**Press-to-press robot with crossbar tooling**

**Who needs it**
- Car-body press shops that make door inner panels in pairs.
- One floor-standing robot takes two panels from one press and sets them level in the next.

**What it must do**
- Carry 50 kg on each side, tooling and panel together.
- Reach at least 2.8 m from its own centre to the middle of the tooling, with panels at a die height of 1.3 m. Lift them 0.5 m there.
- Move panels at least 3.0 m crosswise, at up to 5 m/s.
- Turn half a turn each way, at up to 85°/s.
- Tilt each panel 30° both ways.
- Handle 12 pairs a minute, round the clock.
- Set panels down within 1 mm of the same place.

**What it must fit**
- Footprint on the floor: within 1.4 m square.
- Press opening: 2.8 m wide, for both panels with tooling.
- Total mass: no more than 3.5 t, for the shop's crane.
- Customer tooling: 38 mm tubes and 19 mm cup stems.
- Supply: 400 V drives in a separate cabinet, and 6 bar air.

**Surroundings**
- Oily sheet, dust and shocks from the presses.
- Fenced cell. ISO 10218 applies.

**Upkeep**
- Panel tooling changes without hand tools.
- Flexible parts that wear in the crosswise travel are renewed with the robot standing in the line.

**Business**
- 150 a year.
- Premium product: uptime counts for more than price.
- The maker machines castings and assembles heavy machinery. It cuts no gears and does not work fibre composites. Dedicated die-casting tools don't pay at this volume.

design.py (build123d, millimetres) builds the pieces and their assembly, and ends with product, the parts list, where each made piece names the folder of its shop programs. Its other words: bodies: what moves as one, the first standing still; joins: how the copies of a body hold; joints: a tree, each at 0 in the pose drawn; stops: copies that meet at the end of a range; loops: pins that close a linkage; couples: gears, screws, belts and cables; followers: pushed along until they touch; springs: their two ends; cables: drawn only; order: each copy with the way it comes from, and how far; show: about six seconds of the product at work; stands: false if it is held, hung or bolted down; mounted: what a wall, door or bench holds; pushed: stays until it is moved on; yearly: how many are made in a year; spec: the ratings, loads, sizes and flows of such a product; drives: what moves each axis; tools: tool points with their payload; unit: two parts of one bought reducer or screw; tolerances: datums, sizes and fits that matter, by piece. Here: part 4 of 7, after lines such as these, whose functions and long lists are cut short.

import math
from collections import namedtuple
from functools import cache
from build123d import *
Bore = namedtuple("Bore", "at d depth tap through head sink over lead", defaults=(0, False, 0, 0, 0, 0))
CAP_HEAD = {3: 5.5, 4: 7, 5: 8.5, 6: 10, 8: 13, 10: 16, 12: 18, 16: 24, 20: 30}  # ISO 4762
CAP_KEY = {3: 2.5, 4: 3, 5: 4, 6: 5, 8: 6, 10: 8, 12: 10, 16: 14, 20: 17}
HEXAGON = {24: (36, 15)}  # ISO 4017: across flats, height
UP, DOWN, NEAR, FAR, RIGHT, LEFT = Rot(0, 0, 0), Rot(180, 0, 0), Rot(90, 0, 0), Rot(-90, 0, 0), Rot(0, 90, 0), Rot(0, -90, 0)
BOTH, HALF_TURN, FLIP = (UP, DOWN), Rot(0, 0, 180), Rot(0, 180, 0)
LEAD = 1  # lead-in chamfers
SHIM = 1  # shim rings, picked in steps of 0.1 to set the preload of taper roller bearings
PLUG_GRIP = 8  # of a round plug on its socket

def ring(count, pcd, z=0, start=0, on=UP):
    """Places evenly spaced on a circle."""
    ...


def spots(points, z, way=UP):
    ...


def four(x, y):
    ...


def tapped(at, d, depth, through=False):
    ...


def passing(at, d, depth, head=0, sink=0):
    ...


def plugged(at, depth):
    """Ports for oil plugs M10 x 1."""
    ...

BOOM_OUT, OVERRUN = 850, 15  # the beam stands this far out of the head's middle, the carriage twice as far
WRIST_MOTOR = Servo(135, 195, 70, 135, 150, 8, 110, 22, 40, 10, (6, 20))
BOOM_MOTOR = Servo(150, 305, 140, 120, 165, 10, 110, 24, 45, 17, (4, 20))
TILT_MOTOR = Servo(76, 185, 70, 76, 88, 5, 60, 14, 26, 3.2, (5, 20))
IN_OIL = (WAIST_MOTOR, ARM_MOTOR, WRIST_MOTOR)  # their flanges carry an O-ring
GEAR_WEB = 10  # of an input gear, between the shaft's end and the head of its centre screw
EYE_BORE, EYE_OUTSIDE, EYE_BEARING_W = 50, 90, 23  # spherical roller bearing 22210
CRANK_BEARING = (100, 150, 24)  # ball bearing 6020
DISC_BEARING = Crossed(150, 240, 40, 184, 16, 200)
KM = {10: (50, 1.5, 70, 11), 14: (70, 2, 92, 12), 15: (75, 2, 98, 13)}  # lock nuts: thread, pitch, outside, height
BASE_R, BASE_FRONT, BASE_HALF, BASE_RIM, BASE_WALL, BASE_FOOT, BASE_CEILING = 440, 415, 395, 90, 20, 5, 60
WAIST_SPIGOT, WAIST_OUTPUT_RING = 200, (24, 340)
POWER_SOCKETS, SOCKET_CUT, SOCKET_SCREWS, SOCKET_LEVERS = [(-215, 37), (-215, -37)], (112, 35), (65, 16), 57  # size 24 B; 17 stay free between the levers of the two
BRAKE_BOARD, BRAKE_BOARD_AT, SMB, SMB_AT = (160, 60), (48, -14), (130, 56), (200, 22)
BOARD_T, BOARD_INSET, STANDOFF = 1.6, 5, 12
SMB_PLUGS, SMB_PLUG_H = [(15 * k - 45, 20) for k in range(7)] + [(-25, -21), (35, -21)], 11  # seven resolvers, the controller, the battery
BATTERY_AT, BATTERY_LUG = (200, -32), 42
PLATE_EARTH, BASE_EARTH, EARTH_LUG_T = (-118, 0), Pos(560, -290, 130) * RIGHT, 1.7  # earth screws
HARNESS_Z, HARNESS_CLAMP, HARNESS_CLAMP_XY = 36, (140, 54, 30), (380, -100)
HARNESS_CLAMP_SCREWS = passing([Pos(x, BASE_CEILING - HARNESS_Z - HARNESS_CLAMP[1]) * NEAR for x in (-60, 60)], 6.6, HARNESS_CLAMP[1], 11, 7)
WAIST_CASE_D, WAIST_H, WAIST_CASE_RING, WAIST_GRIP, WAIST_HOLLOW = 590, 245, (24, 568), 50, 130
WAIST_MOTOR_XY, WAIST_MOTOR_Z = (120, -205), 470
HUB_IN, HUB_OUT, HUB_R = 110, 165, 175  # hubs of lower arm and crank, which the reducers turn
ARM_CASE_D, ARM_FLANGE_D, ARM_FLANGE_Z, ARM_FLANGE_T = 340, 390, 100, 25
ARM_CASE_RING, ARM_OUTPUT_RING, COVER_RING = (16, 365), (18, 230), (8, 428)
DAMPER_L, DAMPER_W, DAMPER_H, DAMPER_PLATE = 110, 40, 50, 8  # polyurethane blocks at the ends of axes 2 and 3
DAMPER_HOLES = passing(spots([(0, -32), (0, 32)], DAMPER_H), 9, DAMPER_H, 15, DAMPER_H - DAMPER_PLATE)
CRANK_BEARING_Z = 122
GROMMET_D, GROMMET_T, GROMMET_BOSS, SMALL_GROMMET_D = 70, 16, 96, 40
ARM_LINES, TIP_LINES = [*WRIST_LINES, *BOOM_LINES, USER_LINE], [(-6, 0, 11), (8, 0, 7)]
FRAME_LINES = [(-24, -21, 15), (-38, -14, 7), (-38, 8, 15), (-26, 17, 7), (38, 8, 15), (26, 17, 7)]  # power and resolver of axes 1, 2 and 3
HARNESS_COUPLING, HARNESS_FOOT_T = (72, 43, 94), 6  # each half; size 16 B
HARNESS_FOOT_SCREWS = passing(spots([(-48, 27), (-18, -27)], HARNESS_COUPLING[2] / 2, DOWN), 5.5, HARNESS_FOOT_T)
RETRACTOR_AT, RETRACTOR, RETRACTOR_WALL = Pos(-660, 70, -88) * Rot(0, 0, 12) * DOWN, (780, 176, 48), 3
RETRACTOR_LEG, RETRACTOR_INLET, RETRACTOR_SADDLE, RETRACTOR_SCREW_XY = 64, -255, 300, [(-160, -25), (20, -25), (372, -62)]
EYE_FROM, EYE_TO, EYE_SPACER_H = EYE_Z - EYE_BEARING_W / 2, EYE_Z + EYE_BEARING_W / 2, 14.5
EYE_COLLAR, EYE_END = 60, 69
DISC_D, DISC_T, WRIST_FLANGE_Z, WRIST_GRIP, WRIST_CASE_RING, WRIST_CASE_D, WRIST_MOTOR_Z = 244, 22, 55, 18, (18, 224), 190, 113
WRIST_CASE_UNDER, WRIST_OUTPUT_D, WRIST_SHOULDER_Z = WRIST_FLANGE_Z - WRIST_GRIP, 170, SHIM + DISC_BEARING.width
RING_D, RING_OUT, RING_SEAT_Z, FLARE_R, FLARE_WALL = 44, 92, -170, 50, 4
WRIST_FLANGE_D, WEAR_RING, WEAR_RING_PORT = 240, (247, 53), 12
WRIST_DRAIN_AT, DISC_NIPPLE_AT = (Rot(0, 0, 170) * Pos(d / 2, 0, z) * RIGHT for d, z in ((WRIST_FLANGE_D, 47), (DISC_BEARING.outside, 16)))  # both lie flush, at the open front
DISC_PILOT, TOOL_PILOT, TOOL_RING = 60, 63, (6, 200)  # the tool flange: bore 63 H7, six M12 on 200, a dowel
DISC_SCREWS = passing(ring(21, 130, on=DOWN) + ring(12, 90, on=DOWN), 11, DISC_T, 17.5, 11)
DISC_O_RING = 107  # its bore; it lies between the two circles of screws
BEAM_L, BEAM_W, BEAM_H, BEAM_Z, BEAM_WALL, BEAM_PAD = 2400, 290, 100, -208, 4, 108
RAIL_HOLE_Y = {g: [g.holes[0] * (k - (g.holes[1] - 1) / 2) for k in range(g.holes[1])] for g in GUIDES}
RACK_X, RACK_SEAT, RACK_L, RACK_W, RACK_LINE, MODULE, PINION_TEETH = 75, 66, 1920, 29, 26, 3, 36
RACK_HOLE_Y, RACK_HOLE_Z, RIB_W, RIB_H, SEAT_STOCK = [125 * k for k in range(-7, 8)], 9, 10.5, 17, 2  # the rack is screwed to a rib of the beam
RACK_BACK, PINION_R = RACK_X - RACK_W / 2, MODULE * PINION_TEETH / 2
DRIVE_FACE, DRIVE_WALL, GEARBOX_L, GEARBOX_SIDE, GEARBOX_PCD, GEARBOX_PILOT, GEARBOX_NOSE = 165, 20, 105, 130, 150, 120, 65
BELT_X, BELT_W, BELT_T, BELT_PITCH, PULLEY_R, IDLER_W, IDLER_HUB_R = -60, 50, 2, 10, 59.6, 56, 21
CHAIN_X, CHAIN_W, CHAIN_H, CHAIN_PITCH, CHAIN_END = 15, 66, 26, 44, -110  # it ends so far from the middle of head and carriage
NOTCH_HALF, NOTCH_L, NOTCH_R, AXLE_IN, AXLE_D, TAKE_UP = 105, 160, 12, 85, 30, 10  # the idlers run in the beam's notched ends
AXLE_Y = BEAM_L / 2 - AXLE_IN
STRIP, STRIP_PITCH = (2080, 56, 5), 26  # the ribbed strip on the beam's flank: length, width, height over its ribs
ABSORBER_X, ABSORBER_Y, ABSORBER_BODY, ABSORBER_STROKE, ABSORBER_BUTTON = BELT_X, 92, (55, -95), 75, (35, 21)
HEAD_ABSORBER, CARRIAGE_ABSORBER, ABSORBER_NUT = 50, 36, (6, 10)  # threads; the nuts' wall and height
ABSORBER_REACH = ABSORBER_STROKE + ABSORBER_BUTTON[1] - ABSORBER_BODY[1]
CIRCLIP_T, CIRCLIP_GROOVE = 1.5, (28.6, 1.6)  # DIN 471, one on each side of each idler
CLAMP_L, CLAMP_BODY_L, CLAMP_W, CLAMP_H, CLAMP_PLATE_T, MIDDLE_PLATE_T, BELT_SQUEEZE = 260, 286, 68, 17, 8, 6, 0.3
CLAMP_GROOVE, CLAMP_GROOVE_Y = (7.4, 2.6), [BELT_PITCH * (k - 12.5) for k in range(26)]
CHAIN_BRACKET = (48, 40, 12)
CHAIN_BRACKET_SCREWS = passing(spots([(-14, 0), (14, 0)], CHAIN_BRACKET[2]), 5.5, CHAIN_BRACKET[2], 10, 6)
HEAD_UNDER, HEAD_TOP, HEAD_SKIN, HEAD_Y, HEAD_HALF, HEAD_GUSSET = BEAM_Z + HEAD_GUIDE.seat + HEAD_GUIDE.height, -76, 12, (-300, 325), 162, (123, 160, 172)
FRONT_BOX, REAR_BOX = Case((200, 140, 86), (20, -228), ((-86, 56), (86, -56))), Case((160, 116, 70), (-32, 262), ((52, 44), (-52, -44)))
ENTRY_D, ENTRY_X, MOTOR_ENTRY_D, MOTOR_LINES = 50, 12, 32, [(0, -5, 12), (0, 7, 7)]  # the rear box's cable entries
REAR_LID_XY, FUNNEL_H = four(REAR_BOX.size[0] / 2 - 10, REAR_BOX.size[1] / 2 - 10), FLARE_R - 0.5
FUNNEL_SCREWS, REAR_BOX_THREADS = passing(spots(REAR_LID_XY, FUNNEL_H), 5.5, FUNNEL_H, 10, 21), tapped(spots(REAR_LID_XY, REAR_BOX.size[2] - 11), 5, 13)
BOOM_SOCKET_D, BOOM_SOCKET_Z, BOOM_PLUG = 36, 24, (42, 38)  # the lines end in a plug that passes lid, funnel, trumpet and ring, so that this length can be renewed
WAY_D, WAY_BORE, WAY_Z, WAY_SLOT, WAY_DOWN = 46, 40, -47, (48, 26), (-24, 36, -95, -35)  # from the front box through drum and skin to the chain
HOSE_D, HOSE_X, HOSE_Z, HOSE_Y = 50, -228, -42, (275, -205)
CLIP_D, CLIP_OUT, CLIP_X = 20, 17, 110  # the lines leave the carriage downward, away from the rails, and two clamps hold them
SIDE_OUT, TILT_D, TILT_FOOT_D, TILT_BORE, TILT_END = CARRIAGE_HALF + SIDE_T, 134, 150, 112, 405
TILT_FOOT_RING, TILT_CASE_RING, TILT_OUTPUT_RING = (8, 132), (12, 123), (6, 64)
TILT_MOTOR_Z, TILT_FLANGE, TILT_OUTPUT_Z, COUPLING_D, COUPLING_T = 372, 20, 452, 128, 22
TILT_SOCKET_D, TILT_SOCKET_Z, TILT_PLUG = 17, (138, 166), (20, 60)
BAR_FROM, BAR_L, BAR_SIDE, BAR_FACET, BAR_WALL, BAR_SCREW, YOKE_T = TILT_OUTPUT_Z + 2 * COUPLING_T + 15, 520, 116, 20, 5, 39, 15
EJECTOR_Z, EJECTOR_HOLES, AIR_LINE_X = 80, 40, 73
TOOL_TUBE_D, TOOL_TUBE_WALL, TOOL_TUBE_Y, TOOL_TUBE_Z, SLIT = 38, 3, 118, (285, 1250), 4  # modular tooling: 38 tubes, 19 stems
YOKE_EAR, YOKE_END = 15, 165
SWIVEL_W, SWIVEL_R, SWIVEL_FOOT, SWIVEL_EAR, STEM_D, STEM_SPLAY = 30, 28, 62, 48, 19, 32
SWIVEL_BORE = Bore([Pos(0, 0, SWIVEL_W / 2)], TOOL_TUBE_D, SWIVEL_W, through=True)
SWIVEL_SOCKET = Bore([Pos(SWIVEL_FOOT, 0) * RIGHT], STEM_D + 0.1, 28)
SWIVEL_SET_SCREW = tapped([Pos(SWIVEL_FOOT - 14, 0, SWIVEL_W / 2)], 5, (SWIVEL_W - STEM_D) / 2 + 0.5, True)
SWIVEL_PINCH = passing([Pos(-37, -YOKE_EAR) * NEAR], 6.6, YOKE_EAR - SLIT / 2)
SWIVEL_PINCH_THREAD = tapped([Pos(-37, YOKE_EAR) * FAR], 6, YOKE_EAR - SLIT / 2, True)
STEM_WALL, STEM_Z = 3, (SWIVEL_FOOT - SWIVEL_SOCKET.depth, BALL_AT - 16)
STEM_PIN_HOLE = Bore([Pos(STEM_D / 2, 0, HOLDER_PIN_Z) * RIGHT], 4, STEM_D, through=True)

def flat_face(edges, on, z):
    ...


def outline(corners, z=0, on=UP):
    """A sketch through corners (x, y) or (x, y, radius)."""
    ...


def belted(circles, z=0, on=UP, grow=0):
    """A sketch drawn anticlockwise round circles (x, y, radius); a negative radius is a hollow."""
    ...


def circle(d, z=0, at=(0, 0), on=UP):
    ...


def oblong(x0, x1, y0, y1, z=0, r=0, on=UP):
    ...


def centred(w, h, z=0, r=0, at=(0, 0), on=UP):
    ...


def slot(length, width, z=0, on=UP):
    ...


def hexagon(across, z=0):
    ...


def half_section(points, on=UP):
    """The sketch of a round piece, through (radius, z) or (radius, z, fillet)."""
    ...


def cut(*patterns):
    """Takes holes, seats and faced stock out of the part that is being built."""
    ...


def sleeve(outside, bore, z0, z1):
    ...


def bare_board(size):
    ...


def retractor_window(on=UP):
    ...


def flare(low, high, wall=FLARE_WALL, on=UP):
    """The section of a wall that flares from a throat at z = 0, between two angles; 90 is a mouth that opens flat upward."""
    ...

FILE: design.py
def make_tool_tube():
    return sleeve(TOOL_TUBE_D, TOOL_TUBE_D - 2 * TOOL_TUBE_WALL, *TOOL_TUBE_Z)


def swivel_face(z=0):
    half = [(SWIVEL_FOOT, YOKE_EAR, 3), (30, YOKE_EAR, 7), (14, SWIVEL_R, 16), (-14, SWIVEL_R, 16), (-28, YOKE_EAR, 7), (-SWIVEL_EAR, YOKE_EAR, 3)]
    return outline(half + [(x, -y, r) for x, y, r in half[::-1]], z)

def make_swivel_clamp():
    with BuildPart() as clamp:
        extrude(swivel_face(-SWIVEL_W / 2), SWIVEL_W)
        extrude(oblong(-SWIVEL_EAR, 0, -SLIT / 2, SLIT / 2, -SWIVEL_W / 2), SWIVEL_W, mode=Mode.SUBTRACT)
        cut(SWIVEL_BORE, SWIVEL_SOCKET, SWIVEL_SET_SCREW, SWIVEL_PINCH, SWIVEL_PINCH_THREAD)
    return clamp.part


def make_cup_stem():
    with BuildPart() as stem:
        add(sleeve(STEM_D, STEM_D - 2 * STEM_WALL, *STEM_Z))
        cut(STEM_PIN_HOLE)
    return stem.part


# ================================================================ bought: fasteners, bearings, seals
@cache
def make_cap_screw(d, length):
    with BuildPart() as screw:
        revolve(half_section([(0, -length), (d / 2 - 0.6, -length), (d / 2, 0.6 - length), (d / 2, 0), (CAP_HEAD[d] / 2, 0), (CAP_HEAD[d] / 2, 0.9 * d), (CAP_HEAD[d] / 2 - 0.1 * d, d), (0, d)]), Axis.Z)
        extrude(hexagon(CAP_KEY[d], d), -0.55 * d, mode=Mode.SUBTRACT)
    return screw.part


@cache
def make_hex_bolt(d, length):
    with BuildPart() as bolt:
        extrude(hexagon(HEXAGON[d][0]), HEXAGON[d][1])
        extrude(circle(d), -length)
    return bolt.part


@cache
def make_set_screw(d, length):
    with BuildPart() as screw:
        extrude(circle(d), -length)
        extrude(hexagon(d / 2), -d / 2, mode=Mode.SUBTRACT)
    return screw.part


def make_dowel(d, length):
    with BuildPart() as pin:
        extrude(circle(d), length)
        chamfer(pin.edges().filter_by(GeomType.CIRCLE), 0.5)
    return pin.part


def make_lock_nut(size):
    thread, _, outside, height = KM[size]
    with BuildPart() as nut:
        revolve(half_section([(thread / 2, 0), (outside / 2 - 4, 0), (outside / 2, 2.5), (outside / 2, height), (thread / 2, height)]), Axis.Z)
        with PolarLocations(outside / 2, 4):
            Box(5, 6, 3 * height, mode=Mode.SUBTRACT)
    return nut.part


def make_eye_cap():
    """Pushed over an eye's lock nut."""
    d, height = KM[10][2] - 0.06, EYE_END - EYE_TO - EYE_SPACER_H + 1
    with BuildPart() as cap:
        revolve(half_section([(0, height), (d / 2, height), (d / 2, 1), (d / 2 + 1, 0), (d / 2 + 3, 0), (d / 2 + 2.5, height + 2, 3), (0, height + 2)]), Axis.Z)
    return cap.part


def make_circlip():
    inner, lug, back, gap = CIRCLIP_GROOVE[0] / 2, 5, 3.5, 4.2
    with BuildPart() as clip:
        with BuildSketch():
            with Locations((0, 0.2 * back)):
                Circle(inner + 0.8 * back)
            with Locations((0, -inner)):
                Rectangle(gap + 8, 2 * lug)
            Circle(inner + lug, mode=Mode.INTERSECT)
            Circle(inner, mode=Mode.SUBTRACT)
            Rectangle(gap, inner + 2 * lug, align=(Align.CENTER, Align.MAX), mode=Mode.SUBTRACT)
            with Locations((0, 3 - inner - lug)), GridLocations(gap + 4, 0, 2, 1):
                Circle(1, mode=Mode.SUBTRACT)
        extrude(amount=CIRCLIP_T)
    return clip.part


def taper_race(b, z):
    """Radius of a taper roller bearing's outer raceway, z from the cup's back."""
    return b.outside / 2 - 0.38 * (b.outside - b.bore) / 2 + z * math.tan(math.radians(15))


def make_taper_cup(b):
    with BuildPart() as cup:
        revolve(half_section([(taper_race(b, 0), 0), (b.outside / 2 - 1, 0), (b.outside / 2, 1), (b.outside / 2, b.cup), (taper_race(b, b.cup), b.cup)]), Axis.Z)
    return cup.part


def make_taper_cone(b):
    """The inner ring with its set of rollers."""
    r, front, rib = b.bore / 2, b.width - b.cone, b.bore / 2 + 0.27 * (b.outside - b.bore) / 2
    low, high = front + 2.5, b.cup - 0.5
    with BuildPart() as cone:
        revolve(half_section([(r, front + 1), (r + 1, front), (rib - 1, front), (rib - 1, low), (taper_race(b, low) - 0.05, low), (taper_race(b, high) - 0.05, high), (rib + 4, high + 2),
                              (rib + 4, b.width), (r + b.corner, b.width), (r, b.width - b.corner)]), Axis.Z)
    return cone.part


def make_eye_outer_ring():
    w, r = EYE_BEARING_W / 2, EYE_OUTSIDE / 2
    with BuildPart() as outer:
        revolve(half_section([(r - 1, -w), (r, 1 - w), (r, w - 1), (r - 1, w), (0, w), (0, -w)]), Axis.Z)
        Sphere(r - 4, mode=Mode.SUBTRACT)
    return outer.part


def make_eye_inner_ring():
    """The inner ring with its two rows of barrel rollers."""
    w, r = EYE_BEARING_W / 2, EYE_BORE / 2
    with BuildPart() as inner:
        revolve(half_section([(r, -w), (r + 6, -w), (r + 6, 2 - w), (45, 2 - w), (45, -1), (r + 9, -1), (r + 9, 1), (45, 1), (45, w - 2), (r + 6, w - 2), (r + 6, w), (r, w)]), Axis.Z)
        Sphere(EYE_OUTSIDE / 2 - 4.05, mode=Mode.INTERSECT)
    return inner.part


def make_ball_ring(bore, outside, width, inner):
    """A ball bearing's outer ring, or its inner ring with the balls as one band."""
    middle, ball = (bore + outside) / 4, 0.15 * (outside - bore)
    with BuildPart() as part:
        add(sleeve(2 * middle - 1.2 * ball, bore, 0, width) if inner else sleeve(outside, 2 * middle + 1.2 * ball, 0, width))
        with Locations((0, 0, width / 2)):
            Torus(middle, ball - 0.05 * inner, mode=Mode.ADD if inner else Mode.SUBTRACT)
    return part.part


def make_seal(shaft, outside, width):
    r, big = shaft / 2, outside / 2
    with BuildPart() as seal:
        revolve(half_section([(big, 0), (big, width), (r + 1.5, width), (r, 0.35 * width), (r + 2, 0.2 * width), (r + 3, width - 2), (big - 2, width - 2), (big - 2, 0)]), Axis.Z)
    return seal.part


def make_o_ring(bore, cord):
    with BuildPart() as o_ring:
        Torus((bore + cord) / 2, cord / 2)
    return o_ring.part


def make_damper():
    with BuildPart() as damper:
        extrude(centred(DAMPER_W, DAMPER_L, 0, 4), DAMPER_H)
        chamfer(damper.faces().sort_by(Axis.Z)[-1].edges(), 3)
        cut(DAMPER_HOLES)
    return damper.part


def make_buffer(d, height, stud):
    with BuildPart() as buffer:
        revolve(half_section([(0, -stud), (4, -stud), (4, 0), (d / 2, 0), (d / 2 - 1, height, 4), (0, height)]), Axis.Z)
    return buffer.part


def make_shock_absorber(thread):
    """Threaded over its whole body; the plunger points to -z."""
    r, (back, front), (d, height) = thread / 2, ABSORBER_BODY, ABSORBER_BUTTON
    with BuildPart() as absorber:
        revolve(half_section([(0, back), (r - 1, back), (r, back - 1), (r, front + 1), (r - 1, front), (7, front), (7, height - ABSORBER_REACH), (d / 2, height - ABSORBER_REACH),
                              (d / 2, -ABSORBER_REACH, 2), (0, -ABSORBER_REACH)]), Axis.Z)
    return absorber.part


def make_absorber_nut(thread):
    wall, height = ABSORBER_NUT
    with BuildPart() as nut:
        add(sleeve(thread + 2 * wall, thread, 0, height))
        with PolarLocations(thread / 2 + wall, 4):
            Box(5, 6, 3 * height, mode=Mode.SUBTRACT)
    return nut.part


# ================================================================ bought: servo motors; flange at z = 0, shaft toward -z
def motor_flange_t(m):
    return m.screw + 4 if m.screw < 12 else 20


def motor_screws(m):
    return passing(ring(4, m.pcd, motor_flange_t(m), 45), m.screw * 1.1, motor_flange_t(m))


def motor_outline(m, side, z):
    """Eight-sided, with its corners cut back for the flange screws."""
    a, corner = side / 2, (m.pcd / 2 - CAP_HEAD[m.screw] / 2 - 1) * side / m.side
    b = corner * math.sqrt(2) - a
    return outline([(x * c - y * s, x * s + y * c, a / 25) for c, s in ((1, 0), (0, 1), (-1, 0), (0, -1)) for x, y in ((a, -b), (a, b))], z)


def motor_stack(m):
    """Where the stator begins and ends, and where the housing ends; the radius of the room inside and of the rotor."""
    end = m.length - m.cover
    return motor_flange_t(m) + 0.1 * m.side, end - 0.18 * m.side, end, 0.42 * m.side, 0.24 * m.side


def motor_glands(m):
    """Mouths of the glands or sockets for power and resolver."""
    if m is TILT_MOTOR:
        return [Pos(0, m.side / 2 + 10, z) * FAR for z in TILT_SOCKET_Z]
    if m is BOOM_MOTOR:
        return [Pos(0, m.cover_side / 2 + 52, z) * FAR for z in (m.length - 100, m.length - 24)]
    return [Pos(x * m.side, m.side / 2 + 10, m.length - m.cover / 2) * FAR for x in (-0.09, 0.09)]


def make_motor_housing(m):
    t, (_, _, end, room, _), race = motor_flange_t(m), motor_stack(m), 0.09 * m.side
    with BuildPart() as housing:
        extrude(centred(m.side, m.side), t)
        extrude(circle(m.pcd + 2.6 * m.screw), t, mode=Mode.INTERSECT)
        extrude(motor_outline(m, m.side, t), end - t)
        extrude(circle(m.pilot - 0.04), -3.5)
        for place in ring(4, m.pcd, t, 45):  # flutes along the corners
            extrude(circle(CAP_HEAD[m.screw] + 8, on=place), end - t, mode=Mode.SUBTRACT)
        if m is WRIST_MOTOR:  # a rib on the near side
            extrude(centred(12, 14, t + 30, 3, (m.side / 2, -14)), end - t - 30)
        seat_r, shaft = m.shaft * 1.1, m.shaft / 2 + 0.3
        revolve(half_section([(0, -5), (shaft, -5), (shaft, 3), (seat_r, 3), (seat_r, t), (room, t), (room, end - race - 3), (seat_r, end - race - 3), (seat_r, end - 3), (shaft, end - 3), (shaft, end), (0, end)]), Axis.Z, mode=Mode.SUBTRACT)
        cut(motor_screws(m))
        if m in IN_OIL:
            add(sleeve(m.pilot + 12, m.pilot + 4, 0, 2.4), mode=Mode.SUBTRACT)
    return housing.part


def make_motor_cover(m):
    end, tail = m.length - m.cover, 45 * (m is BOOM_MOTOR)
    with BuildPart() as cover:
        extrude(motor_outline(m, m.cover_side, end), m.cover - tail)
        chamfer(cover.faces().sort_by(Axis.Z)[0].edges(), m.side / 150)
        if tail:
            extrude(motor_outline(m, 95, m.length - tail), tail)
        for place in motor_glands(m):
            extrude(circle(TILT_SOCKET_D if m is TILT_MOTOR else 0.15 * m.side + 4 + tail / 4, on=place), -12 - 1.3 * tail)
        extrude(circle(0.7 * m.cover_side, end), m.cover - 6, mode=Mode.SUBTRACT)
    return cover.part


def make_motor_stator(m):
    z0, z1, _, room, rotor = motor_stack(m)
    head = 0.07 * m.side
    with BuildPart() as stator:
        revolve(half_section([(rotor + 0.6, z0), (rotor + 4, z0), (rotor + 4, z0 - head, 2), (room - 4, z0 - head, 2), (room - 4, z0), (room, z0),
                              (room, z1), (room - 4, z1), (room - 4, z1 + head / 2, 1), (rotor + 4, z1 + head / 2, 1), (rotor + 4, z1), (rotor + 0.6, z1)]), Axis.Z)
    return stator.part


def keyed(m, z, play=0):
    """The motor shaft's section with its key; with play, a hub's bore, whose keyway fits the key's flanks as D10 on h9 (DIN 6885)."""
    with BuildSketch(Plane.XY.offset(z)) as section:
        Circle(m.shaft / 2)
        with Locations((m.shaft / 2, 0)):
            Rectangle(m.shaft / 5 + play, round(0.3 * m.shaft) + play / 10)
    return section.sketch


def centre_thread(m):
    d, length = m.centre
    return tapped([Pos(0, 0, -m.shaft_length) * DOWN], d, length - GEAR_WEB + 3)


def centre_seat(m):
    """Where the head of the input gear's screw bears."""
    return Pos(0, 0, -m.shaft_length - GEAR_WEB) * DOWN


def make_motor_rotor(m):
    z0, z1, end, _, r = motor_stack(m)
    s, race = m.shaft / 2, 0.09 * m.side
    front, back = min(3 + race, motor_flange_t(m)), end - race - 3
    with BuildPart() as rotor:
        revolve(half_section([(0, -8), (s, -8), (s, front + 0.05), (s + 3, front + 0.05), (s + 3, z0), (r, z0), (r, z1), (s + 3, z1), (s + 3, back - 0.05), (s, back - 0.05), (s, m.length - 10), (0, m.length - 10)]), Axis.Z)
        extrude(keyed(m, -8), 8 - m.shaft_length)
        cut(centre_thread(m))
    return rotor.part


def make_motor_bearings(m, rear):
    race, end = 0.09 * m.side, m.length - m.cover
    return sleeve(2.2 * m.shaft, m.shaft + 0.06, *((end - race - 3, end - 3) if rear else (3, min(3 + race, motor_flange_t(m)))))


def make_motor_brake(m):
    end, r, h = m.length - m.cover, 0.33 * m.cover_side, 0.5 * m.cover
    with BuildPart() as brake:
        revolve(half_section([(m.shaft / 2 + 0.5, end), (r, end), (r, end + 0.15 * h), (r - 6, end + 0.15 * h), (r - 6, end + 0.3 * h), (r, end + 0.3 * h), (r, end + h), (m.shaft / 2 + 0.5, end + h)]), Axis.Z)
    return brake.part


def make_motor_resolver(m):
    return sleeve(m.shaft + 22, m.shaft + 1, m.length - m.cover / 2, m.length - 14)


def make_input_gear(m, d, length):
    """A reducer's input gear, keyed on its motor's shaft and held by a centre screw; in the motor's coordinates."""
    with BuildPart() as gear:
        extrude(circle(m.shaft * 1.6, -10), 6 - m.shaft_length)
        extrude(circle(d, -m.shaft_length - 4), -length)
        extrude(keyed(m, -10, 0.4), 10 - m.shaft_length, mode=Mode.SUBTRACT)
        cut(passing([centre_seat(m)], 1.1 * m.centre[0], GEAR_WEB))
        extrude(circle(CAP_HEAD[m.centre[0]] + 1, on=centre_seat(m)), length, mode=Mode.SUBTRACT)
    return gear.part


# ================================================================ bought: reducers; output face of the cycloidal ones at z = 0, teeth left undrawn
def races(r, spots_z, depth):
    """The main bearings as ridges on an output of radius r."""
    return [p for z in spots_z for p in ((r, z - depth), (r + depth, z), (r, z + depth))]


WAIST_OUTPUT_THREADS = tapped(ring(*WAIST_OUTPUT_RING, 0, 7.5, DOWN), 16, 38)
WAIST_CASE_SCREWS = passing(ring(*WAIST_CASE_RING, WAIST_GRIP - WAIST_H, 7.5, DOWN), 13.5, WAIST_GRIP)
WAIST_PINION_D = 40
WAIST_PLUGS = plugged([Rot(0, 0, 120) * Pos(r, 0, z) * RIGHT for r, z in ((216, 23), (WAIST_CASE_D / 2 - 0.1, 224))], 15)  # drain and level


def make_waist_case():
    with BuildPart() as case:
        revolve(half_section([(200.1, 12), (216, 12), (216, 62), (224, 66), (232, 120), (WAIST_CASE_D / 2 - 4, 120), (WAIST_CASE_D / 2 - 0.09, 126), (WAIST_CASE_D / 2 - 0.09, WAIST_H),
                              (266, WAIST_H), (266, 204), (200.1, 204), *races(200.1, (40, 170), 8)[::-1]]), Axis.Z)
        for place in WAIST_CASE_SCREWS.at:
            extrude(slot(60, 22, 0, place * Pos(19, 0)), 80, mode=Mode.SUBTRACT)
        cut(WAIST_CASE_SCREWS, WAIST_PLUGS._replace(depth=30))
        add(sleeve(548, 540, WAIST_H - 2.4, WAIST_H), mode=Mode.SUBTRACT)
    return case.part


def make_waist_output():
    """The fixed carrier, with the centre gear that the motor's pinion drives."""
    gear, bore, spigot = math.hypot(*WAIST_MOTOR_XY) - WAIST_PINION_D / 2 - 0.5, WAIST_HOLLOW / 2 - 0.04, WAIST_SPIGOT / 2 - 0.06
    with BuildPart() as output:
        revolve(half_section([(bore, -8), (spigot, -8), (spigot, 0), (200, 0), *races(200, (40, 170), 8), (200, 200), (95, 200), (95, 212),
                              (gear, 212), (gear, 240), (bore, 240)]), Axis.Z)
        cut(WAIST_OUTPUT_THREADS)
        add(sleeve(288, 280, 0, 2.4), mode=Mode.SUBTRACT)
    return output.part


ARM_CASE_SCREWS = passing(ring(*ARM_CASE_RING, ARM_FLANGE_Z + ARM_FLANGE_T), 13.5, ARM_FLANGE_T)
ARM_OUTPUT_SCREWS = passing(ring(*ARM_OUTPUT_RING, 118, 10), 17.5, 118, 26, 18)


def make_arm_case():
    r, top = ARM_CASE_D / 2 - 0.075, ARM_FLANGE_Z + ARM_FLANGE_T
    with BuildPart() as case:
        revolve(half_section([(160, 7), (r - 1, 7), (r, 8), (r, ARM_FLANGE_Z), (ARM_FLANGE_D / 2, ARM_FLANGE_Z), (ARM_FLANGE_D / 2, top), (145.1, top), *races(145.1, (38, 102), 8)[::-1], (145.1, 20), (160, 20)]), Axis.Z)
        cut(ARM_CASE_SCREWS)
        add(sleeve(ARM_CASE_D + 1, ARM_CASE_D - 4.8, 80, 84), mode=Mode.SUBTRACT)
    return case.part


def make_arm_output():
    spigot, low = CRANK_BEARING[1] / 2 - 0.02, CRANK_BEARING_Z + CRANK_BEARING[2] - HUB_OUT
    with BuildPart() as output:
        revolve(half_section([(0, 0), (68, 0), (68, low), (spigot - 1, low), (spigot, low + 1), (spigot, 0), (145, 0), *races(145, (38, 102), 8), (145, 118), (60, 118), (60, 86), (21, 86), (21, 55), (0, 55)]), Axis.Z)
        cut(ARM_OUTPUT_SCREWS)
    return output.part


WRIST_CASE_HOLES = passing(ring(*WRIST_CASE_RING, WRIST_FLANGE_Z), 11, WRIST_GRIP)
WRIST_CASE_SCREWS = passing(ring(*WRIST_CASE_RING, -SHIM, 0, DOWN), WRIST_CASE_HOLES.d, WRIST_CASE_UNDER - SHIM, 17.5, 11)
WRIST_OUTPUT_THREADS = tapped(DISC_SCREWS.at, 10, 17)
WRIST_DRAIN, WRIST_DRAIN_WAY = plugged([WRIST_DRAIN_AT], 12), passing([WRIST_DRAIN_AT], 5, (WRIST_FLANGE_D - WRIST_OUTPUT_D) / 2)


def make_wrist_case():
    """The ring gear. The recess in its underside centres the disc's bearing."""
    r, bore, recess, floor, rim = WRIST_CASE_D / 2 - 0.06, WRIST_OUTPUT_D / 2 + 0.1, DISC_BEARING.spigot / 2, WRIST_SHOULDER_Z + 1, WRIST_FLANGE_D / 2
    with BuildPart() as case:
        revolve(half_section([(bore, floor), (recess, floor), (recess, WRIST_CASE_UNDER + LEAD), (recess + LEAD, WRIST_CASE_UNDER), (rim, WRIST_CASE_UNDER), (rim, WRIST_FLANGE_Z),
                              (r, WRIST_FLANGE_Z), (r, 87), (r - 1, 88), (bore, 88)]), Axis.Z)
        cut(WRIST_CASE_HOLES, WRIST_DRAIN, WRIST_DRAIN_WAY)
        add(sleeve(WRIST_CASE_D + 1, WRIST_CASE_D - 4.8, 72, 76), mode=Mode.SUBTRACT)
    return case.part


def make_wrist_output():
    """The carrier, with a hub for the disc's bearing."""
    hub, r = DISC_BEARING.bore / 2 - 0.015, WRIST_OUTPUT_D / 2
    with BuildPart() as output:
        revolve(half_section([(0, 6), (DISC_PILOT / 2, 6), (DISC_PILOT / 2, 0), (hub - LEAD / 2, 0), (hub, LEAD / 2), (hub, WRIST_SHOULDER_Z), (r, WRIST_SHOULDER_Z),
                              (r, 86), (40, 86), (40, 64), (13, 64), (13, 42), (0, 42)]), Axis.Z)
        cut(WRIST_OUTPUT_THREADS)
        add(sleeve(DISC_O_RING + 7, DISC_O_RING - 1, 0, 2.4), mode=Mode.SUBTRACT)
    return output.part


def make_disc_outer_ring():
    """The case screws' heads lie in pockets in the rim, which the wear ring covers."""
    b = DISC_BEARING
    r, spigot, track = b.outside / 2, b.spigot / 2 - 0.015, b.pitch / 2 + 0.1
    with BuildPart() as outer:
        revolve(half_section([(track, SHIM), (r - LEAD, SHIM), (r, SHIM + LEAD), (r, WRIST_CASE_UNDER), (spigot, WRIST_CASE_UNDER), (spigot, WRIST_SHOULDER_Z), (track, WRIST_SHOULDER_Z),
                              *races(track, [SHIM + b.width / 2], b.roller / math.sqrt(2))[::-1]]), Axis.Z)
        for place in WRIST_CASE_SCREWS.at:
            extrude(slot(2 * WRIST_CASE_SCREWS.head, WRIST_CASE_SCREWS.head, 0, place * Pos(WRIST_CASE_SCREWS.head / 2, 0)), -WRIST_CASE_SCREWS.sink, mode=Mode.SUBTRACT)
        cut(WRIST_CASE_SCREWS._replace(sink=0), Bore([DISC_NIPPLE_AT], 6, 2))
    return outer.part


def make_disc_inner_ring():
    """The inner ring with its row of crossed rollers as one ridge."""
    b = DISC_BEARING
    r, track = b.bore / 2, b.pitch / 2
    with BuildPart() as inner:
        revolve(half_section([(r, SHIM + LEAD), (r + LEAD, SHIM), (track, SHIM), *races(track, [SHIM + b.width / 2], b.roller / math.sqrt(2)), (track, WRIST_SHOULDER_Z),
                              (r + LEAD, WRIST_SHOULDER_Z), (r, WRIST_SHOULDER_Z - LEAD)]), Axis.Z)
    return inner.part


GEARBOX_SCREWS = passing(ring(4, GEARBOX_PCD, 12, 45), 11.5, 12)
GEARBOX_THREADS = tapped(ring(4, BOOM_MOTOR.pcd, GEARBOX_L, 45), 10, 18, True)
MOTOR_PLATE_T = 18
MOTOR_PLATE_SCREWS = passing(ring(4, 88, GEARBOX_L - 5), 6.6, MOTOR_PLATE_T - 5, 11, 7)
GEARBOX_PLATE_THREADS = tapped(ring(4, 88, GEARBOX_L - MOTOR_PLATE_T), 6, 13)
GEARBOX_SHAFT = BOOM_MOTOR._replace(shaft=40)


def make_gearbox_case():
    with BuildPart() as case:
        extrude(centred(GEARBOX_SIDE, GEARBOX_SIDE, 0, 10), 12)
        extrude(circle(126, 12), GEARBOX_L - MOTOR_PLATE_T - 12)
        extrude(circle(GEARBOX_PILOT - 0.04), -14)
        extrude(circle(70), -GEARBOX_NOSE)  # carries the outer bearing, close to the pinion
        revolve(half_section([(0, -GEARBOX_NOSE), (26.1, -GEARBOX_NOSE), *races(26.1, (10 - GEARBOX_NOSE, 14), 4), (26.1, 24), (52, 24), (52, 58), (26, 58), (26, GEARBOX_L), (0, GEARBOX_L)]), Axis.Z, mode=Mode.SUBTRACT)
        cut(GEARBOX_SCREWS, GEARBOX_PLATE_THREADS)
    return case.part


def make_motor_plate():
    """The gearbox's adapter for its motor."""
    with BuildPart() as plate:
        extrude(centred(BOOM_MOTOR.side - 4, BOOM_MOTOR.side - 4, GEARBOX_L, 14), -MOTOR_PLATE_T)
        cut(Bore([Pos(0, 0, GEARBOX_L)], BOOM_MOTOR.pilot, 5), passing([Pos(0, 0, GEARBOX_L)], 52, MOTOR_PLATE_T), MOTOR_PLATE_SCREWS, GEARBOX_THREADS)
    return plate.part


def make_gearbox_output():
    """The planet carrier and its shaft."""
    with BuildPart() as output:
        shoulder = RACK_X + RACK_W / 2 - DRIVE_FACE
        revolve(half_section([(0, shoulder), (26, shoulder), *races(26, (10 - GEARBOX_NOSE, 14), 4), (26, 26), (50, 26), (50, 54), (8, 54), (8, 32), (0, 32)]), Axis.Z)
        extrude(keyed(GEARBOX_SHAFT._replace(shaft=GEARBOX_SHAFT.shaft + 0.04), shoulder), -RACK_W)
    return output.part


def make_pinion():
    with BuildPart() as pinion:
        extrude(circle(2 * PINION_R - 0.2, RACK_BACK), RACK_W)
        extrude(keyed(GEARBOX_SHAFT, RACK_BACK, 0.4), RACK_W, mode=Mode.SUBTRACT)
    return pinion.part


RACK_SCREWS = passing(spots([(RACK_W / 2, y) for y in RACK_HOLE_Y], RACK_HOLE_Z, RIGHT), 10, RACK_W, 15, 9)


def make_rack():
    """Drawn to its pitch line, with the gaps between its teeth."""
    pitch = math.pi * MODULE
    gaps = [pitch * (k + 1) - RACK_L / 2 for k in range(int(RACK_L / pitch) - 1)]
    teeth = [p for y in gaps for p in ((y - pitch / 4, RACK_LINE), (y - 1, RACK_LINE - 1.25 * MODULE), (y + 1, RACK_LINE - 1.25 * MODULE), (y + pitch / 4, RACK_LINE))]
    y0, y1 = -RACK_L / 2, RACK_L / 2
    with BuildPart() as rack:
        extrude(outline([(y0, 0), (y0, RACK_LINE), *teeth, (y1, RACK_LINE), (y1, 0)], 0, Plane.YZ.location), RACK_W / 2, both=True)
        chamfer(rack.faces().sort_by(Axis.Z)[0].edges().filter_by(Axis.Y), 1)
        cut(RACK_SCREWS)
    return rack.part


TILT_CASE_SCREWS = passing(ring(*TILT_CASE_RING, TILT_END + TILT_FLANGE, 15), 5.5, TILT_FLANGE)
TILT_MOTOR_AT = Pos(0, 0, TILT_MOTOR_Z) * DOWN * Rot(0, 0, -90)
TILT_MOTOR_THREADS = tapped(ring(4, TILT_MOTOR.pcd, 0, 45, TILT_MOTOR_AT), 5, 13)
TILT_OUTPUT_THREADS = tapped(ring(*TILT_OUTPUT_RING, TILT_OUTPUT_Z), 8, 16)


def make_tilt_case():
    """Circular spline and the cross roller bearing's outer ring."""
    z, r, top = TILT_MOTOR_Z, TILT_BORE / 2 - 0.02, TILT_END + TILT_FLANGE
    with BuildPart() as case:
        revolve(half_section([(TILT_MOTOR.pilot / 2, z), (r - 2, z), (r - 2, TILT_END - 8), (r, TILT_END - 7), (r, TILT_END), (TILT_D / 2, TILT_END), (TILT_D / 2, top), (55, top), (55, 446), (42.1, 446),
                              *races(42.1, (434,), 6)[::-1], (42.1, 390), (TILT_MOTOR.pilot / 2, 390)]), Axis.Z)
        cut(TILT_CASE_SCREWS, TILT_MOTOR_THREADS)
    return case.part


def make_tilt_output():
    """Flexspline and the cross roller bearing's inner ring."""
    with BuildPart() as output:
        revolve(half_section([(40, 394), (42, 394), *races(42, (434,), 6), (42, TILT_OUTPUT_Z), (10, TILT_OUTPUT_Z), (10, 424), (40, 424)]), Axis.Z)
        cut(TILT_OUTPUT_THREADS)
    return output.part


# ================================================================ bought: guides, belt, chain
def rail_section(g, play):
    w, h, waist = g.rail[0] / 2 + play, g.rail[1], g.rail[2] / 2 + play
    half = [(w, -play), (w, 0.45 * h), (waist, 0.58 * h), (waist, 0.68 * h), (w, 0.8 * h), (w, 0.95 * h + play), (w - 0.9, h + play)]
    return outline(half + [(-x, y) for x, y in half[::-1]], 0, NEAR)


def rail_screws(g):
    d, head, sink = g.holes[2:]
    return passing(spots([(0, y) for y in RAIL_HOLE_Y[g]], g.rail[1]), d, g.rail[1], head, sink)


def block_threads(g):
    return tapped(spots(four(*g.threads[:2]), g.height), *g.threads[2:])


def make_rail(g):
    with BuildPart() as rail:
        extrude(rail_section(g, 0), g.length / 2, both=True)
        chamfer(rail.faces().sort_by(Axis.Z)[0].edges().filter_by(Axis.Y), 0.8)
        cut(rail_screws(g))
    return rail.part


def make_guide_block(g):
    """With a grease nipple on the end that points to +y."""
    width, length, body = g.block
    with BuildPart() as block:
        extrude(centred(width, body, g.gap), g.height - g.gap)
        extrude(centred(width - 1.4, length, g.gap), g.height - g.gap - 1.4)
        extrude(circle(7, length / 2, on=Pos(0, 0, g.height - 7) * FAR), 10)
        extrude(rail_section(g, 0.1), length, both=True, mode=Mode.SUBTRACT)
        cut(block_threads(g))
    return block.part


def make_flank_strip():
    length, width, height = STRIP
    with BuildPart() as strip:
        extrude(centred(width, length), height / 2)
        with BuildSketch(), GridLocations(0, STRIP_PITCH, 1, length // STRIP_PITCH):
            Rectangle(width, STRIP_PITCH / 2)
        extrude(amount=height)
    return strip.part


def make_idler_hub(width):
    """The inner rings and sleeve of an idler that runs on its own ball bearings; they stand 1 proud of the wheel."""
    w = width / 2
    with BuildPart() as hub:
        revolve(half_section([(AXLE_D / 2, -w), (IDLER_HUB_R, -w), *races(IDLER_HUB_R, (8 - w, w - 8), 4), (IDLER_HUB_R, w), (AXLE_D / 2, w)]), Axis.Z)
    return hub.part


def make_idler_wheel(r, width, flange):
    w, bore = width / 2 - 1, IDLER_HUB_R + 0.1
    rim = [(r + flange, -w), (r + flange, 1 - w), (r, 1 - w), (r, w - 1), (r + flange, w - 1), (r + flange, w)] if flange else [(r, -w), (r, w)]
    with BuildPart() as wheel:
        revolve(half_section([(bore, -w), *rim, (bore, w), *races(bore, (7 - w, w - 7), 4)[::-1]]), Axis.Z)
    return wheel.part


def make_belt():
    """Its back alone, as a closed loop through the upper tier of the carriage's clamp; the teeth are left undrawn"""
    span = 2 * AXLE_Y
    with BuildPart() as belt:
        extrude(slot(span + 2 * (PULLEY_R + BELT_T), 2 * (PULLEY_R + BELT_T), 0, Plane.YZ.location), BELT_W / 2, both=True)
        extrude(slot(span + 2 * PULLEY_R, 2 * PULLEY_R, 0, Plane.YZ.location), BELT_W / 2, both=True, mode=Mode.SUBTRACT)
    return belt.part


def make_belt_end():
    """The end that lies in the lower tier; it travels with the carriage, and so is drawn apart from the loop"""
    root, tip, height = CLAMP_GROOVE[0] / 2, 2.5, 2.5
    with BuildPart() as end:
        extrude(centred(BELT_W, CLAMP_L), BELT_T)
        for y in CLAMP_GROOVE_Y:
            extrude(outline([(y - root, 0), (y - tip, -height), (y + tip, -height), (y + root, 0)], 0, Plane.YZ.location), BELT_W / 2, both=True)
    return end.part


CHAIN_TIP, CHAIN_ENDS = -AXLE_Y, (CHAIN_END + BOOM_OUT, CHAIN_END - BOOM_OUT)


def chain_side(r0, r1, x):
    """From the head along the beam's top, round the tip and back to the carriage."""
    edges = [Edge.make_line((CHAIN_ENDS[0], r0), (CHAIN_ENDS[0], r1)), Edge.make_line((CHAIN_ENDS[1], -r0), (CHAIN_ENDS[1], -r1))]
    for r in (r0, r1):
        edges += [Edge.make_line((CHAIN_ENDS[0], r), (CHAIN_TIP, r)), Edge.make_three_point_arc((CHAIN_TIP, r), (CHAIN_TIP - r, 0), (CHAIN_TIP, -r)), Edge.make_line((CHAIN_TIP, -r), (CHAIN_ENDS[1], -r))]
    return flat_face(edges, Plane.YZ.location, x)


def make_cable_chain():
    r, w = BEAM_H / 2, CHAIN_W / 2
    bars = [Pos(0, y) for y in range(CHAIN_ENDS[0] - 64, int(CHAIN_TIP), -CHAIN_PITCH)] + [Pos(0, CHAIN_TIP) * Rot(a, 0, 0) for a in range(18, 180, 36)]
    bars += [Pos(0, y) * DOWN for y in range(CHAIN_ENDS[1] - 64, int(CHAIN_TIP), -CHAIN_PITCH)]
    with BuildPart() as chain:
        for x in (-w, w - 8):
            extrude(chain_side(r, r + CHAIN_H, x), 8)
        add([bar * Solid.make_box(CHAIN_W - 14, 18, 2.5, Plane((7 - w, -9, r + CHAIN_H - 3.5))) for bar in bars])
        for y, way in zip(CHAIN_ENDS, (1, -1)):  # the end links, under their brackets
            extrude(oblong(7 - w, w - 7, y - CHAIN_BRACKET[1], y, way * (r + CHAIN_H)), -way * 3.5)
    return chain.part


def make_chain_bracket():
    with BuildPart() as bracket:
        extrude(centred(*CHAIN_BRACKET[:2], 0, 4), CHAIN_BRACKET[2])
        cut(CHAIN_BRACKET_SCREWS)
    return bracket.part


# ================================================================ bought: electrics and air
def make_junction_box(case, ports):
    """Open on top; ports: (place, diameter) in its walls."""
    w, depth, h = case.size
    with BuildPart() as box:
        extrude(centred(w, depth, 0, 6), h - 6)
        extrude(centred(w - 8, depth - 8, 4, 3), h, mode=Mode.SUBTRACT)
        if case is REAR_BOX:
            for xy in REAR_LID_XY:
                extrude(centred(14, 14, 0, 4, xy), h - 11)
            cut(REAR_BOX_THREADS)
        else:  # a raised cover in its side
            extrude(centred(h - 30, depth - 40, w / 2, 6, on=Pos(0, 0, h / 2 - 3) * RIGHT), 12, taper=10)
        cut(passing(spots(case.screws, 4), 6.6, 4), *(passing([place], d, 5) for place, d in ports))
    return box.part


def make_box_lid(case, ports=()):
    """The front box's has four captive screws."""
    w, depth, h = case.size
    with BuildPart() as lid:
        extrude(centred(w, depth, h - 6, 6), 6)
        chamfer(lid.faces().sort_by(Axis.Z)[-1].edges(), 2)
        extrude(centred(w - 8, depth - 8, h - 6, 3), -5)
        if case is FRONT_BOX:
            for xy in four(w / 2 - 10, depth / 2 - 10):
                extrude(circle(9, h, xy), 3, taper=10)
        cut(*(passing([place], d, 11) for place, d in ports))
    return lid.part


TERMINAL_X, TERMINAL_W, TERMINAL_TOP = (-40, 60), 14, 49

def make_terminal_block():
    """A keyed socket between two rows of terminals, on the rear box's floor."""
    with BuildPart() as block:
        extrude(oblong(*TERMINAL_X, -32, 32, 4), 8)
        extrude(circle(BOOM_SOCKET_D, 4, (ENTRY_X, 0)), BOOM_SOCKET_Z - 4)
        for x in (TERMINAL_X[0] + TERMINAL_W / 2, TERMINAL_X[1] - TERMINAL_W / 2):
            extrude(centred(TERMINAL_W, 64, 4, 0, (x, 0)), TERMINAL_TOP - 4)
            with Locations((x, 0, TERMINAL_TOP)), GridLocations(0, 8, 1, 8):
                Box(6, 5, 8, mode=Mode.SUBTRACT)
    return block.part


def hose_port(case, y):
    return Pos(-case.size[0] / 2, y - case.at[1], HOSE_Z - HEAD_TOP) * LEFT, HOSE_D


FRONT_PORTS = [hose_port(FRONT_BOX, HOSE_Y[1]), (Pos(-FRONT_BOX.at[0], FRONT_BOX.size[1] / 2, WAY_Z - HEAD_TOP) * FAR, WAY_D)]
REAR_PORTS = [hose_port(REAR_BOX, HOSE_Y[0]), (Pos(REAR_BOX.size[0] / 2, 0, HOSE_Z - HEAD_TOP) * RIGHT, MOTOR_ENTRY_D)]
LID_PORT = Pos(ENTRY_X, 0, REAR_BOX.size[2]) * Rot(0, 0, -90)
REAR_LID_PORTS = [(LID_PORT, ENTRY_D), *((place, FUNNEL_SCREWS.d) for place in spots(REAR_LID_XY, REAR_BOX.size[2]))]
HOSE_ENDS = [case.at[0] - case.size[0] / 2 + 8 for case in (REAR_BOX, FRONT_BOX)]
HOSE_PATH = [(HOSE_ENDS[0], HOSE_Y[0]), (HOSE_X, HOSE_Y[0], 70), (HOSE_X, HOSE_Y[1], 110), (HOSE_ENDS[1], HOSE_Y[1])]


def make_hose():
    start, end = HOSE_PATH[0], HOSE_PATH[-1]
    with BuildPart() as hose:
        path = Wire(outline(HOSE_PATH, HOSE_Z).edges().sort_by(SortBy.LENGTH)[:-1])
        with BuildSketch(Plane.YZ.offset(start[0])), Locations((start[1], HOSE_Z)):
            Circle(HOSE_D / 2)
            Circle(HOSE_D / 2 - 3, mode=Mode.SUBTRACT)
        sweep(path=path)
        for x, y in (start, end):  # the fittings
            add(Pos(x - 8, y, HOSE_Z) * LEFT * sleeve(HOSE_D + 16, HOSE_D - 2, 0, 22))
        with BuildSketch(Plane.YZ.offset(end[0] - 8)), Locations((end[1], HOSE_Z)):  # the front one has a flange
            RectangleRounded(HOSE_D + 34, HOSE_D + 17, 12)
            Circle(HOSE_D / 2 - 1, mode=Mode.SUBTRACT)
        extrude(amount=-10)
    return hose.part


def make_bush(d, bore, length):
    """A plastic insert whose collar bears on z = 0: open for a cable, or closed for a tube's end."""
    with BuildPart() as bush:
        revolve(half_section([(d / 2 - 2, -length), (d / 2 - 0.6, -length), (d / 2 + 0.03, 2 - length), (d / 2 + 0.03, 0), (d / 2 + 3, 0), (d / 2 + 3, 2.5, 1), (bore / 2, 2.5), (bore / 2, 0), (d / 2 - 2, 0)]), Axis.Z)
    return bush.part


def make_cable_entry(d, lines):
    """A rubber-lined plate that seals round each cable and grips it."""
    with BuildPart() as entry:
        add(make_bush(d, 0, 10))
        for x, y, cable_d in lines:
            extrude(circle(cable_d + 0.2, 0, (x, y)), 3, mode=Mode.SUBTRACT)
    return entry.part


def make_grommet(d, lines, squeeze=0.3):
    """Its collar bears on z = 0. A cone leads it into its hole, whose wall squeezes it."""
    with BuildPart() as grommet:
        revolve(half_section([(0, -GROMMET_T), (d / 2 - 1, -GROMMET_T), (d / 2 + squeeze, -GROMMET_T / 2), (d / 2 + squeeze, 0), (d / 2 + 6, 0), (d / 2 + 6, 4, 2), (0, 4)]), Axis.Z)
        for x, y, cable_d in lines:
            extrude(circle(cable_d + 0.2, 4, (x, y)), -GROMMET_T - 4, mode=Mode.SUBTRACT)
    return grommet.part


def make_harness_clamp():
    """The lines pass along z."""
    width, height, length = HARNESS_CLAMP
    with BuildPart() as clamp:
        extrude(centred(width, height, 0, 2, (0, BASE_CEILING - HARNESS_Z - height / 2)), length / 2, both=True)
        for x, y, cable_d in FRAME_LINES + ARM_LINES:
            extrude(circle(cable_d + 0.2, 0, (x, y)), length / 2, both=True, mode=Mode.SUBTRACT)
        cut(HARNESS_CLAMP_SCREWS)
    return clamp.part


def make_harness_plug():
    """Its mating face lies at x = 0; the lines leave by a strain relief frame at its back."""
    length, width, height = HARNESS_COUPLING
    with BuildPart() as plug:
        extrude(centred(height, width, 0, 5, on=RIGHT), length - 14)
        extrude(centred(height - 26, width, 0, 3, on=RIGHT), length)
    return plug.part


def make_harness_socket():
    """A hood like the plug's, with a foot, and a latch on each side."""
    length, width, height = HARNESS_COUPLING
    with BuildPart() as socket:
        add(HALF_TURN * make_harness_plug())
        extrude(oblong(14 - length, -8, -33, 33, height / 2, 4), HARNESS_FOOT_T)
        for way in (1, -1):
            extrude(centred(30, 3, 0, 0, (5, way * (width + 3) / 2)), 20, both=True)
        cut(HARNESS_FOOT_SCREWS)
    return socket.part


def make_retractor_case():
    length, width, height = RETRACTOR
    t = RETRACTOR_WALL
    with BuildPart() as case:
        extrude(centred(length, width, 0, 20), height - t)
        extrude(centred(length - 2 * t, width - 2 * t, t, 20 - t), height, mode=Mode.SUBTRACT)
        extrude(retractor_window(), t, mode=Mode.SUBTRACT)
        extrude(centred(40, 34, t, 0, (-length / 2, RETRACTOR_LEG)), height, mode=Mode.SUBTRACT)  # the outlet
        cut(passing(spots(RETRACTOR_SCREW_XY, t), 9, t))
    return case.part


def make_retractor_lid():
    """With the saddle that the lines lie round, and the tube of the spring that draws it back."""
    length, width, height = RETRACTOR
    t = RETRACTOR_WALL
    with BuildPart() as lid:
        extrude(centred(length, width, height - t, 20), t)
        extrude(circle(2 * RETRACTOR_LEG - 28, height - t, (RETRACTOR_SADDLE, 0)), -30)
        extrude(circle(2 * RETRACTOR_LEG - 36, height - t, (RETRACTOR_SADDLE, 0)), -30, mode=Mode.SUBTRACT)
        extrude(oblong(t - length / 2, RETRACTOR_SADDLE - RETRACTOR_LEG + 16, -9, 9, height - t), -18)
    return lid.part


def make_guide_ring():
    """On a stud M12; the lines pass along x."""
    eye = Pos(0, 0, RING_OUT) * RIGHT
    with BuildPart() as guide:
        extrude(circle(12), -18)
        extrude(hexagon(22), 10)
        extrude(circle(14), RING_OUT - RING_D / 2 - 3)
        revolve(flare(-62, 25, 7, eye), eye.z_axis)
    return guide.part


def make_cable_clamp():
    """The lines pass along y, and the screw stands on the origin."""
    r = CLIP_D / 2 + 2
    with BuildPart() as clamp:
        extrude(circle(2 * r, 0, (CLIP_OUT, r), NEAR), 6, both=True)
        extrude(oblong(-6, CLIP_OUT, -6, 6), 4)
        extrude(circle(CLIP_D, 0, (CLIP_OUT, r), NEAR), 6, both=True, mode=Mode.SUBTRACT)
        cut(passing([Pos(0, 0, 4)], 5.5, 4))
    return clamp.part


def make_earth_lug():
    """A bare ring terminal; the wire leaves toward +x."""
    barrel = Pos(0, 0, 2.75) * RIGHT
    with BuildPart() as lug:
        extrude(belted([(0, 0, 4.75), (10, 0, 2.5)]), EARTH_LUG_T)
        extrude(circle(5.4, 9, on=barrel), 9.25)
        extrude(circle(3.8, 10.25, on=barrel), 8, mode=Mode.SUBTRACT)
        extrude(circle(5.3), EARTH_LUG_T, mode=Mode.SUBTRACT)
    return lug.part


def make_power_socket():
    with BuildPart() as socket:
        extrude(centred(140, 43, 0, 4), 5)
        extrude(centred(120, 43, 5, 5), 24)
        extrude(centred(SOCKET_CUT[0] - 2, SOCKET_CUT[1] - 2, 0, 3), -18)
        extrude(centred(110, 34, 29, 3), -14, mode=Mode.SUBTRACT)
        for end in (UP, HALF_TURN):  # the locking levers
            with BuildPart():
                extrude(outline([(34, 6, 3), (50, 6, 3), (73, 32), (73, 46), (34, 38, 3)], 0, end * NEAR), SOCKET_LEVERS / 2, both=True)
                extrude(centred(140, SOCKET_LEVERS - 8), 50, mode=Mode.SUBTRACT)
                extrude(circle(6, 0, (42, 11), end * NEAR), SOCKET_LEVERS / 2, both=True)
        cut(passing(spots(four(*SOCKET_SCREWS), 5), 4.5, 5))
    return socket.part


def make_panel_fitting(d, front, back, bore=0):
    """A round socket, button or bulkhead: its flange bears on z = 0, and its thread runs toward -z."""
    with BuildPart() as fitting:
        revolve(half_section([(bore / 2, -back), (d / 2, -back), (d / 2, 0), (d / 2 + 4, 0), (d / 2 + 4, 0.3 * front), (d / 2, 0.3 * front), (d / 2, 0.6 * front), (d / 2 + 2, 0.6 * front), (d / 2 + 2, front), (bore / 2, front)]), Axis.Z)
    return fitting.part


def make_round_plug(thread, d, length):
    """Its sleeve is screwed over a socket whose mouth lies at z = 0."""
    with BuildPart() as plug:
        extrude(circle(d, -PLUG_GRIP), length)
        chamfer(plug.faces().sort_by(Axis.Z)[-1].edges(), 2)
        extrude(circle(thread), -PLUG_GRIP, mode=Mode.SUBTRACT)
    return plug.part


def make_panel_nut(d):
    with BuildPart() as nut:
        extrude(hexagon(d + 5), 4)
        extrude(circle(d), 4, mode=Mode.SUBTRACT)
    return nut.part


def make_standoff():
    with BuildPart() as post:
        extrude(hexagon(5.5), STANDOFF)
        extrude(circle(3), -6)
        extrude(circle(3, STANDOFF), -8, mode=Mode.SUBTRACT)
    return post.part


def make_measuring_board():
    """The serial measurement board, with its resolver plugs, converters and processor."""
    with BuildPart() as board:
        add(bare_board(SMB))
        for xy in SMB_PLUGS:
            extrude(centred(13, 8, BOARD_T, 0, xy), SMB_PLUG_H)
        for xy, size, h in (((-30, -4), (14, 14), 1.6), ((0, -4), (20, 20), 1.8), ((30, -4), (14, 14), 1.6)):
            extrude(centred(*size, BOARD_T, 0, xy), h)
    return board.part


def make_battery():
    with BuildPart() as battery:
        extrude(centred(2 * BATTERY_LUG + 14, 20, 0, 4), 3)
        extrude(centred(66, 34, 0, 5), 36)
        cut(passing(spots([(-BATTERY_LUG, 0), (BATTERY_LUG, 0)], 3), 4.5, 3))
    return battery.part


COUPLING_SCREWS = passing(ring(*TILT_OUTPUT_RING, TILT_OUTPUT_Z + COUPLING_T), 9, COUPLING_T, 14, 9)
ADAPTER_SCREWS = passing(spots(four(BAR_SCREW, BAR_SCREW), TILT_OUTPUT_Z + COUPLING_T, DOWN), 9, COUPLING_T, 14, 9)
COUPLING_CONE = [(0, -1), (20, -1), (20, 4), (17, 16), (0, 16)]


def coupling_face(z):
    """With the module that passes air and signals to the tool."""
    return circle(COUPLING_D, z) + oblong(COUPLING_D / 2 - 10, AIR_LINE_X + 10, -16, 16, z, 3)


def make_coupling_master():
    face = TILT_OUTPUT_Z + COUPLING_T
    with BuildPart() as master:
        extrude(coupling_face(TILT_OUTPUT_Z), COUPLING_T)
        revolve(half_section(COUPLING_CONE, Pos(0, 0, face)), Axis.Z)
        cut(COUPLING_SCREWS)
    return master.part


def make_coupling_adapter():
    face = TILT_OUTPUT_Z + COUPLING_T
    with BuildPart() as adapter:
        extrude(coupling_face(face), COUPLING_T)
        revolve(half_section(COUPLING_CONE, Pos(0, 0, face)), Axis.Z, mode=Mode.SUBTRACT)
        cut(ADAPTER_SCREWS)
    return adapter.part


def make_ejector():
    with BuildPart() as ejector:
        extrude(centred(2 * EJECTOR_HOLES + 16, 30, 0, 3), 8)
        extrude(centred(60, 30, 8, 3), 30)
        for y in (-7, 7):  # the suction valve and the blow-off valve
            extrude(centred(44, 11, 38, 1, (0, y)), 14)
        cut(passing(spots([(-EJECTOR_HOLES, 0), (EJECTOR_HOLES, 0)], 8), 5.5, 8))
    return ejector.part
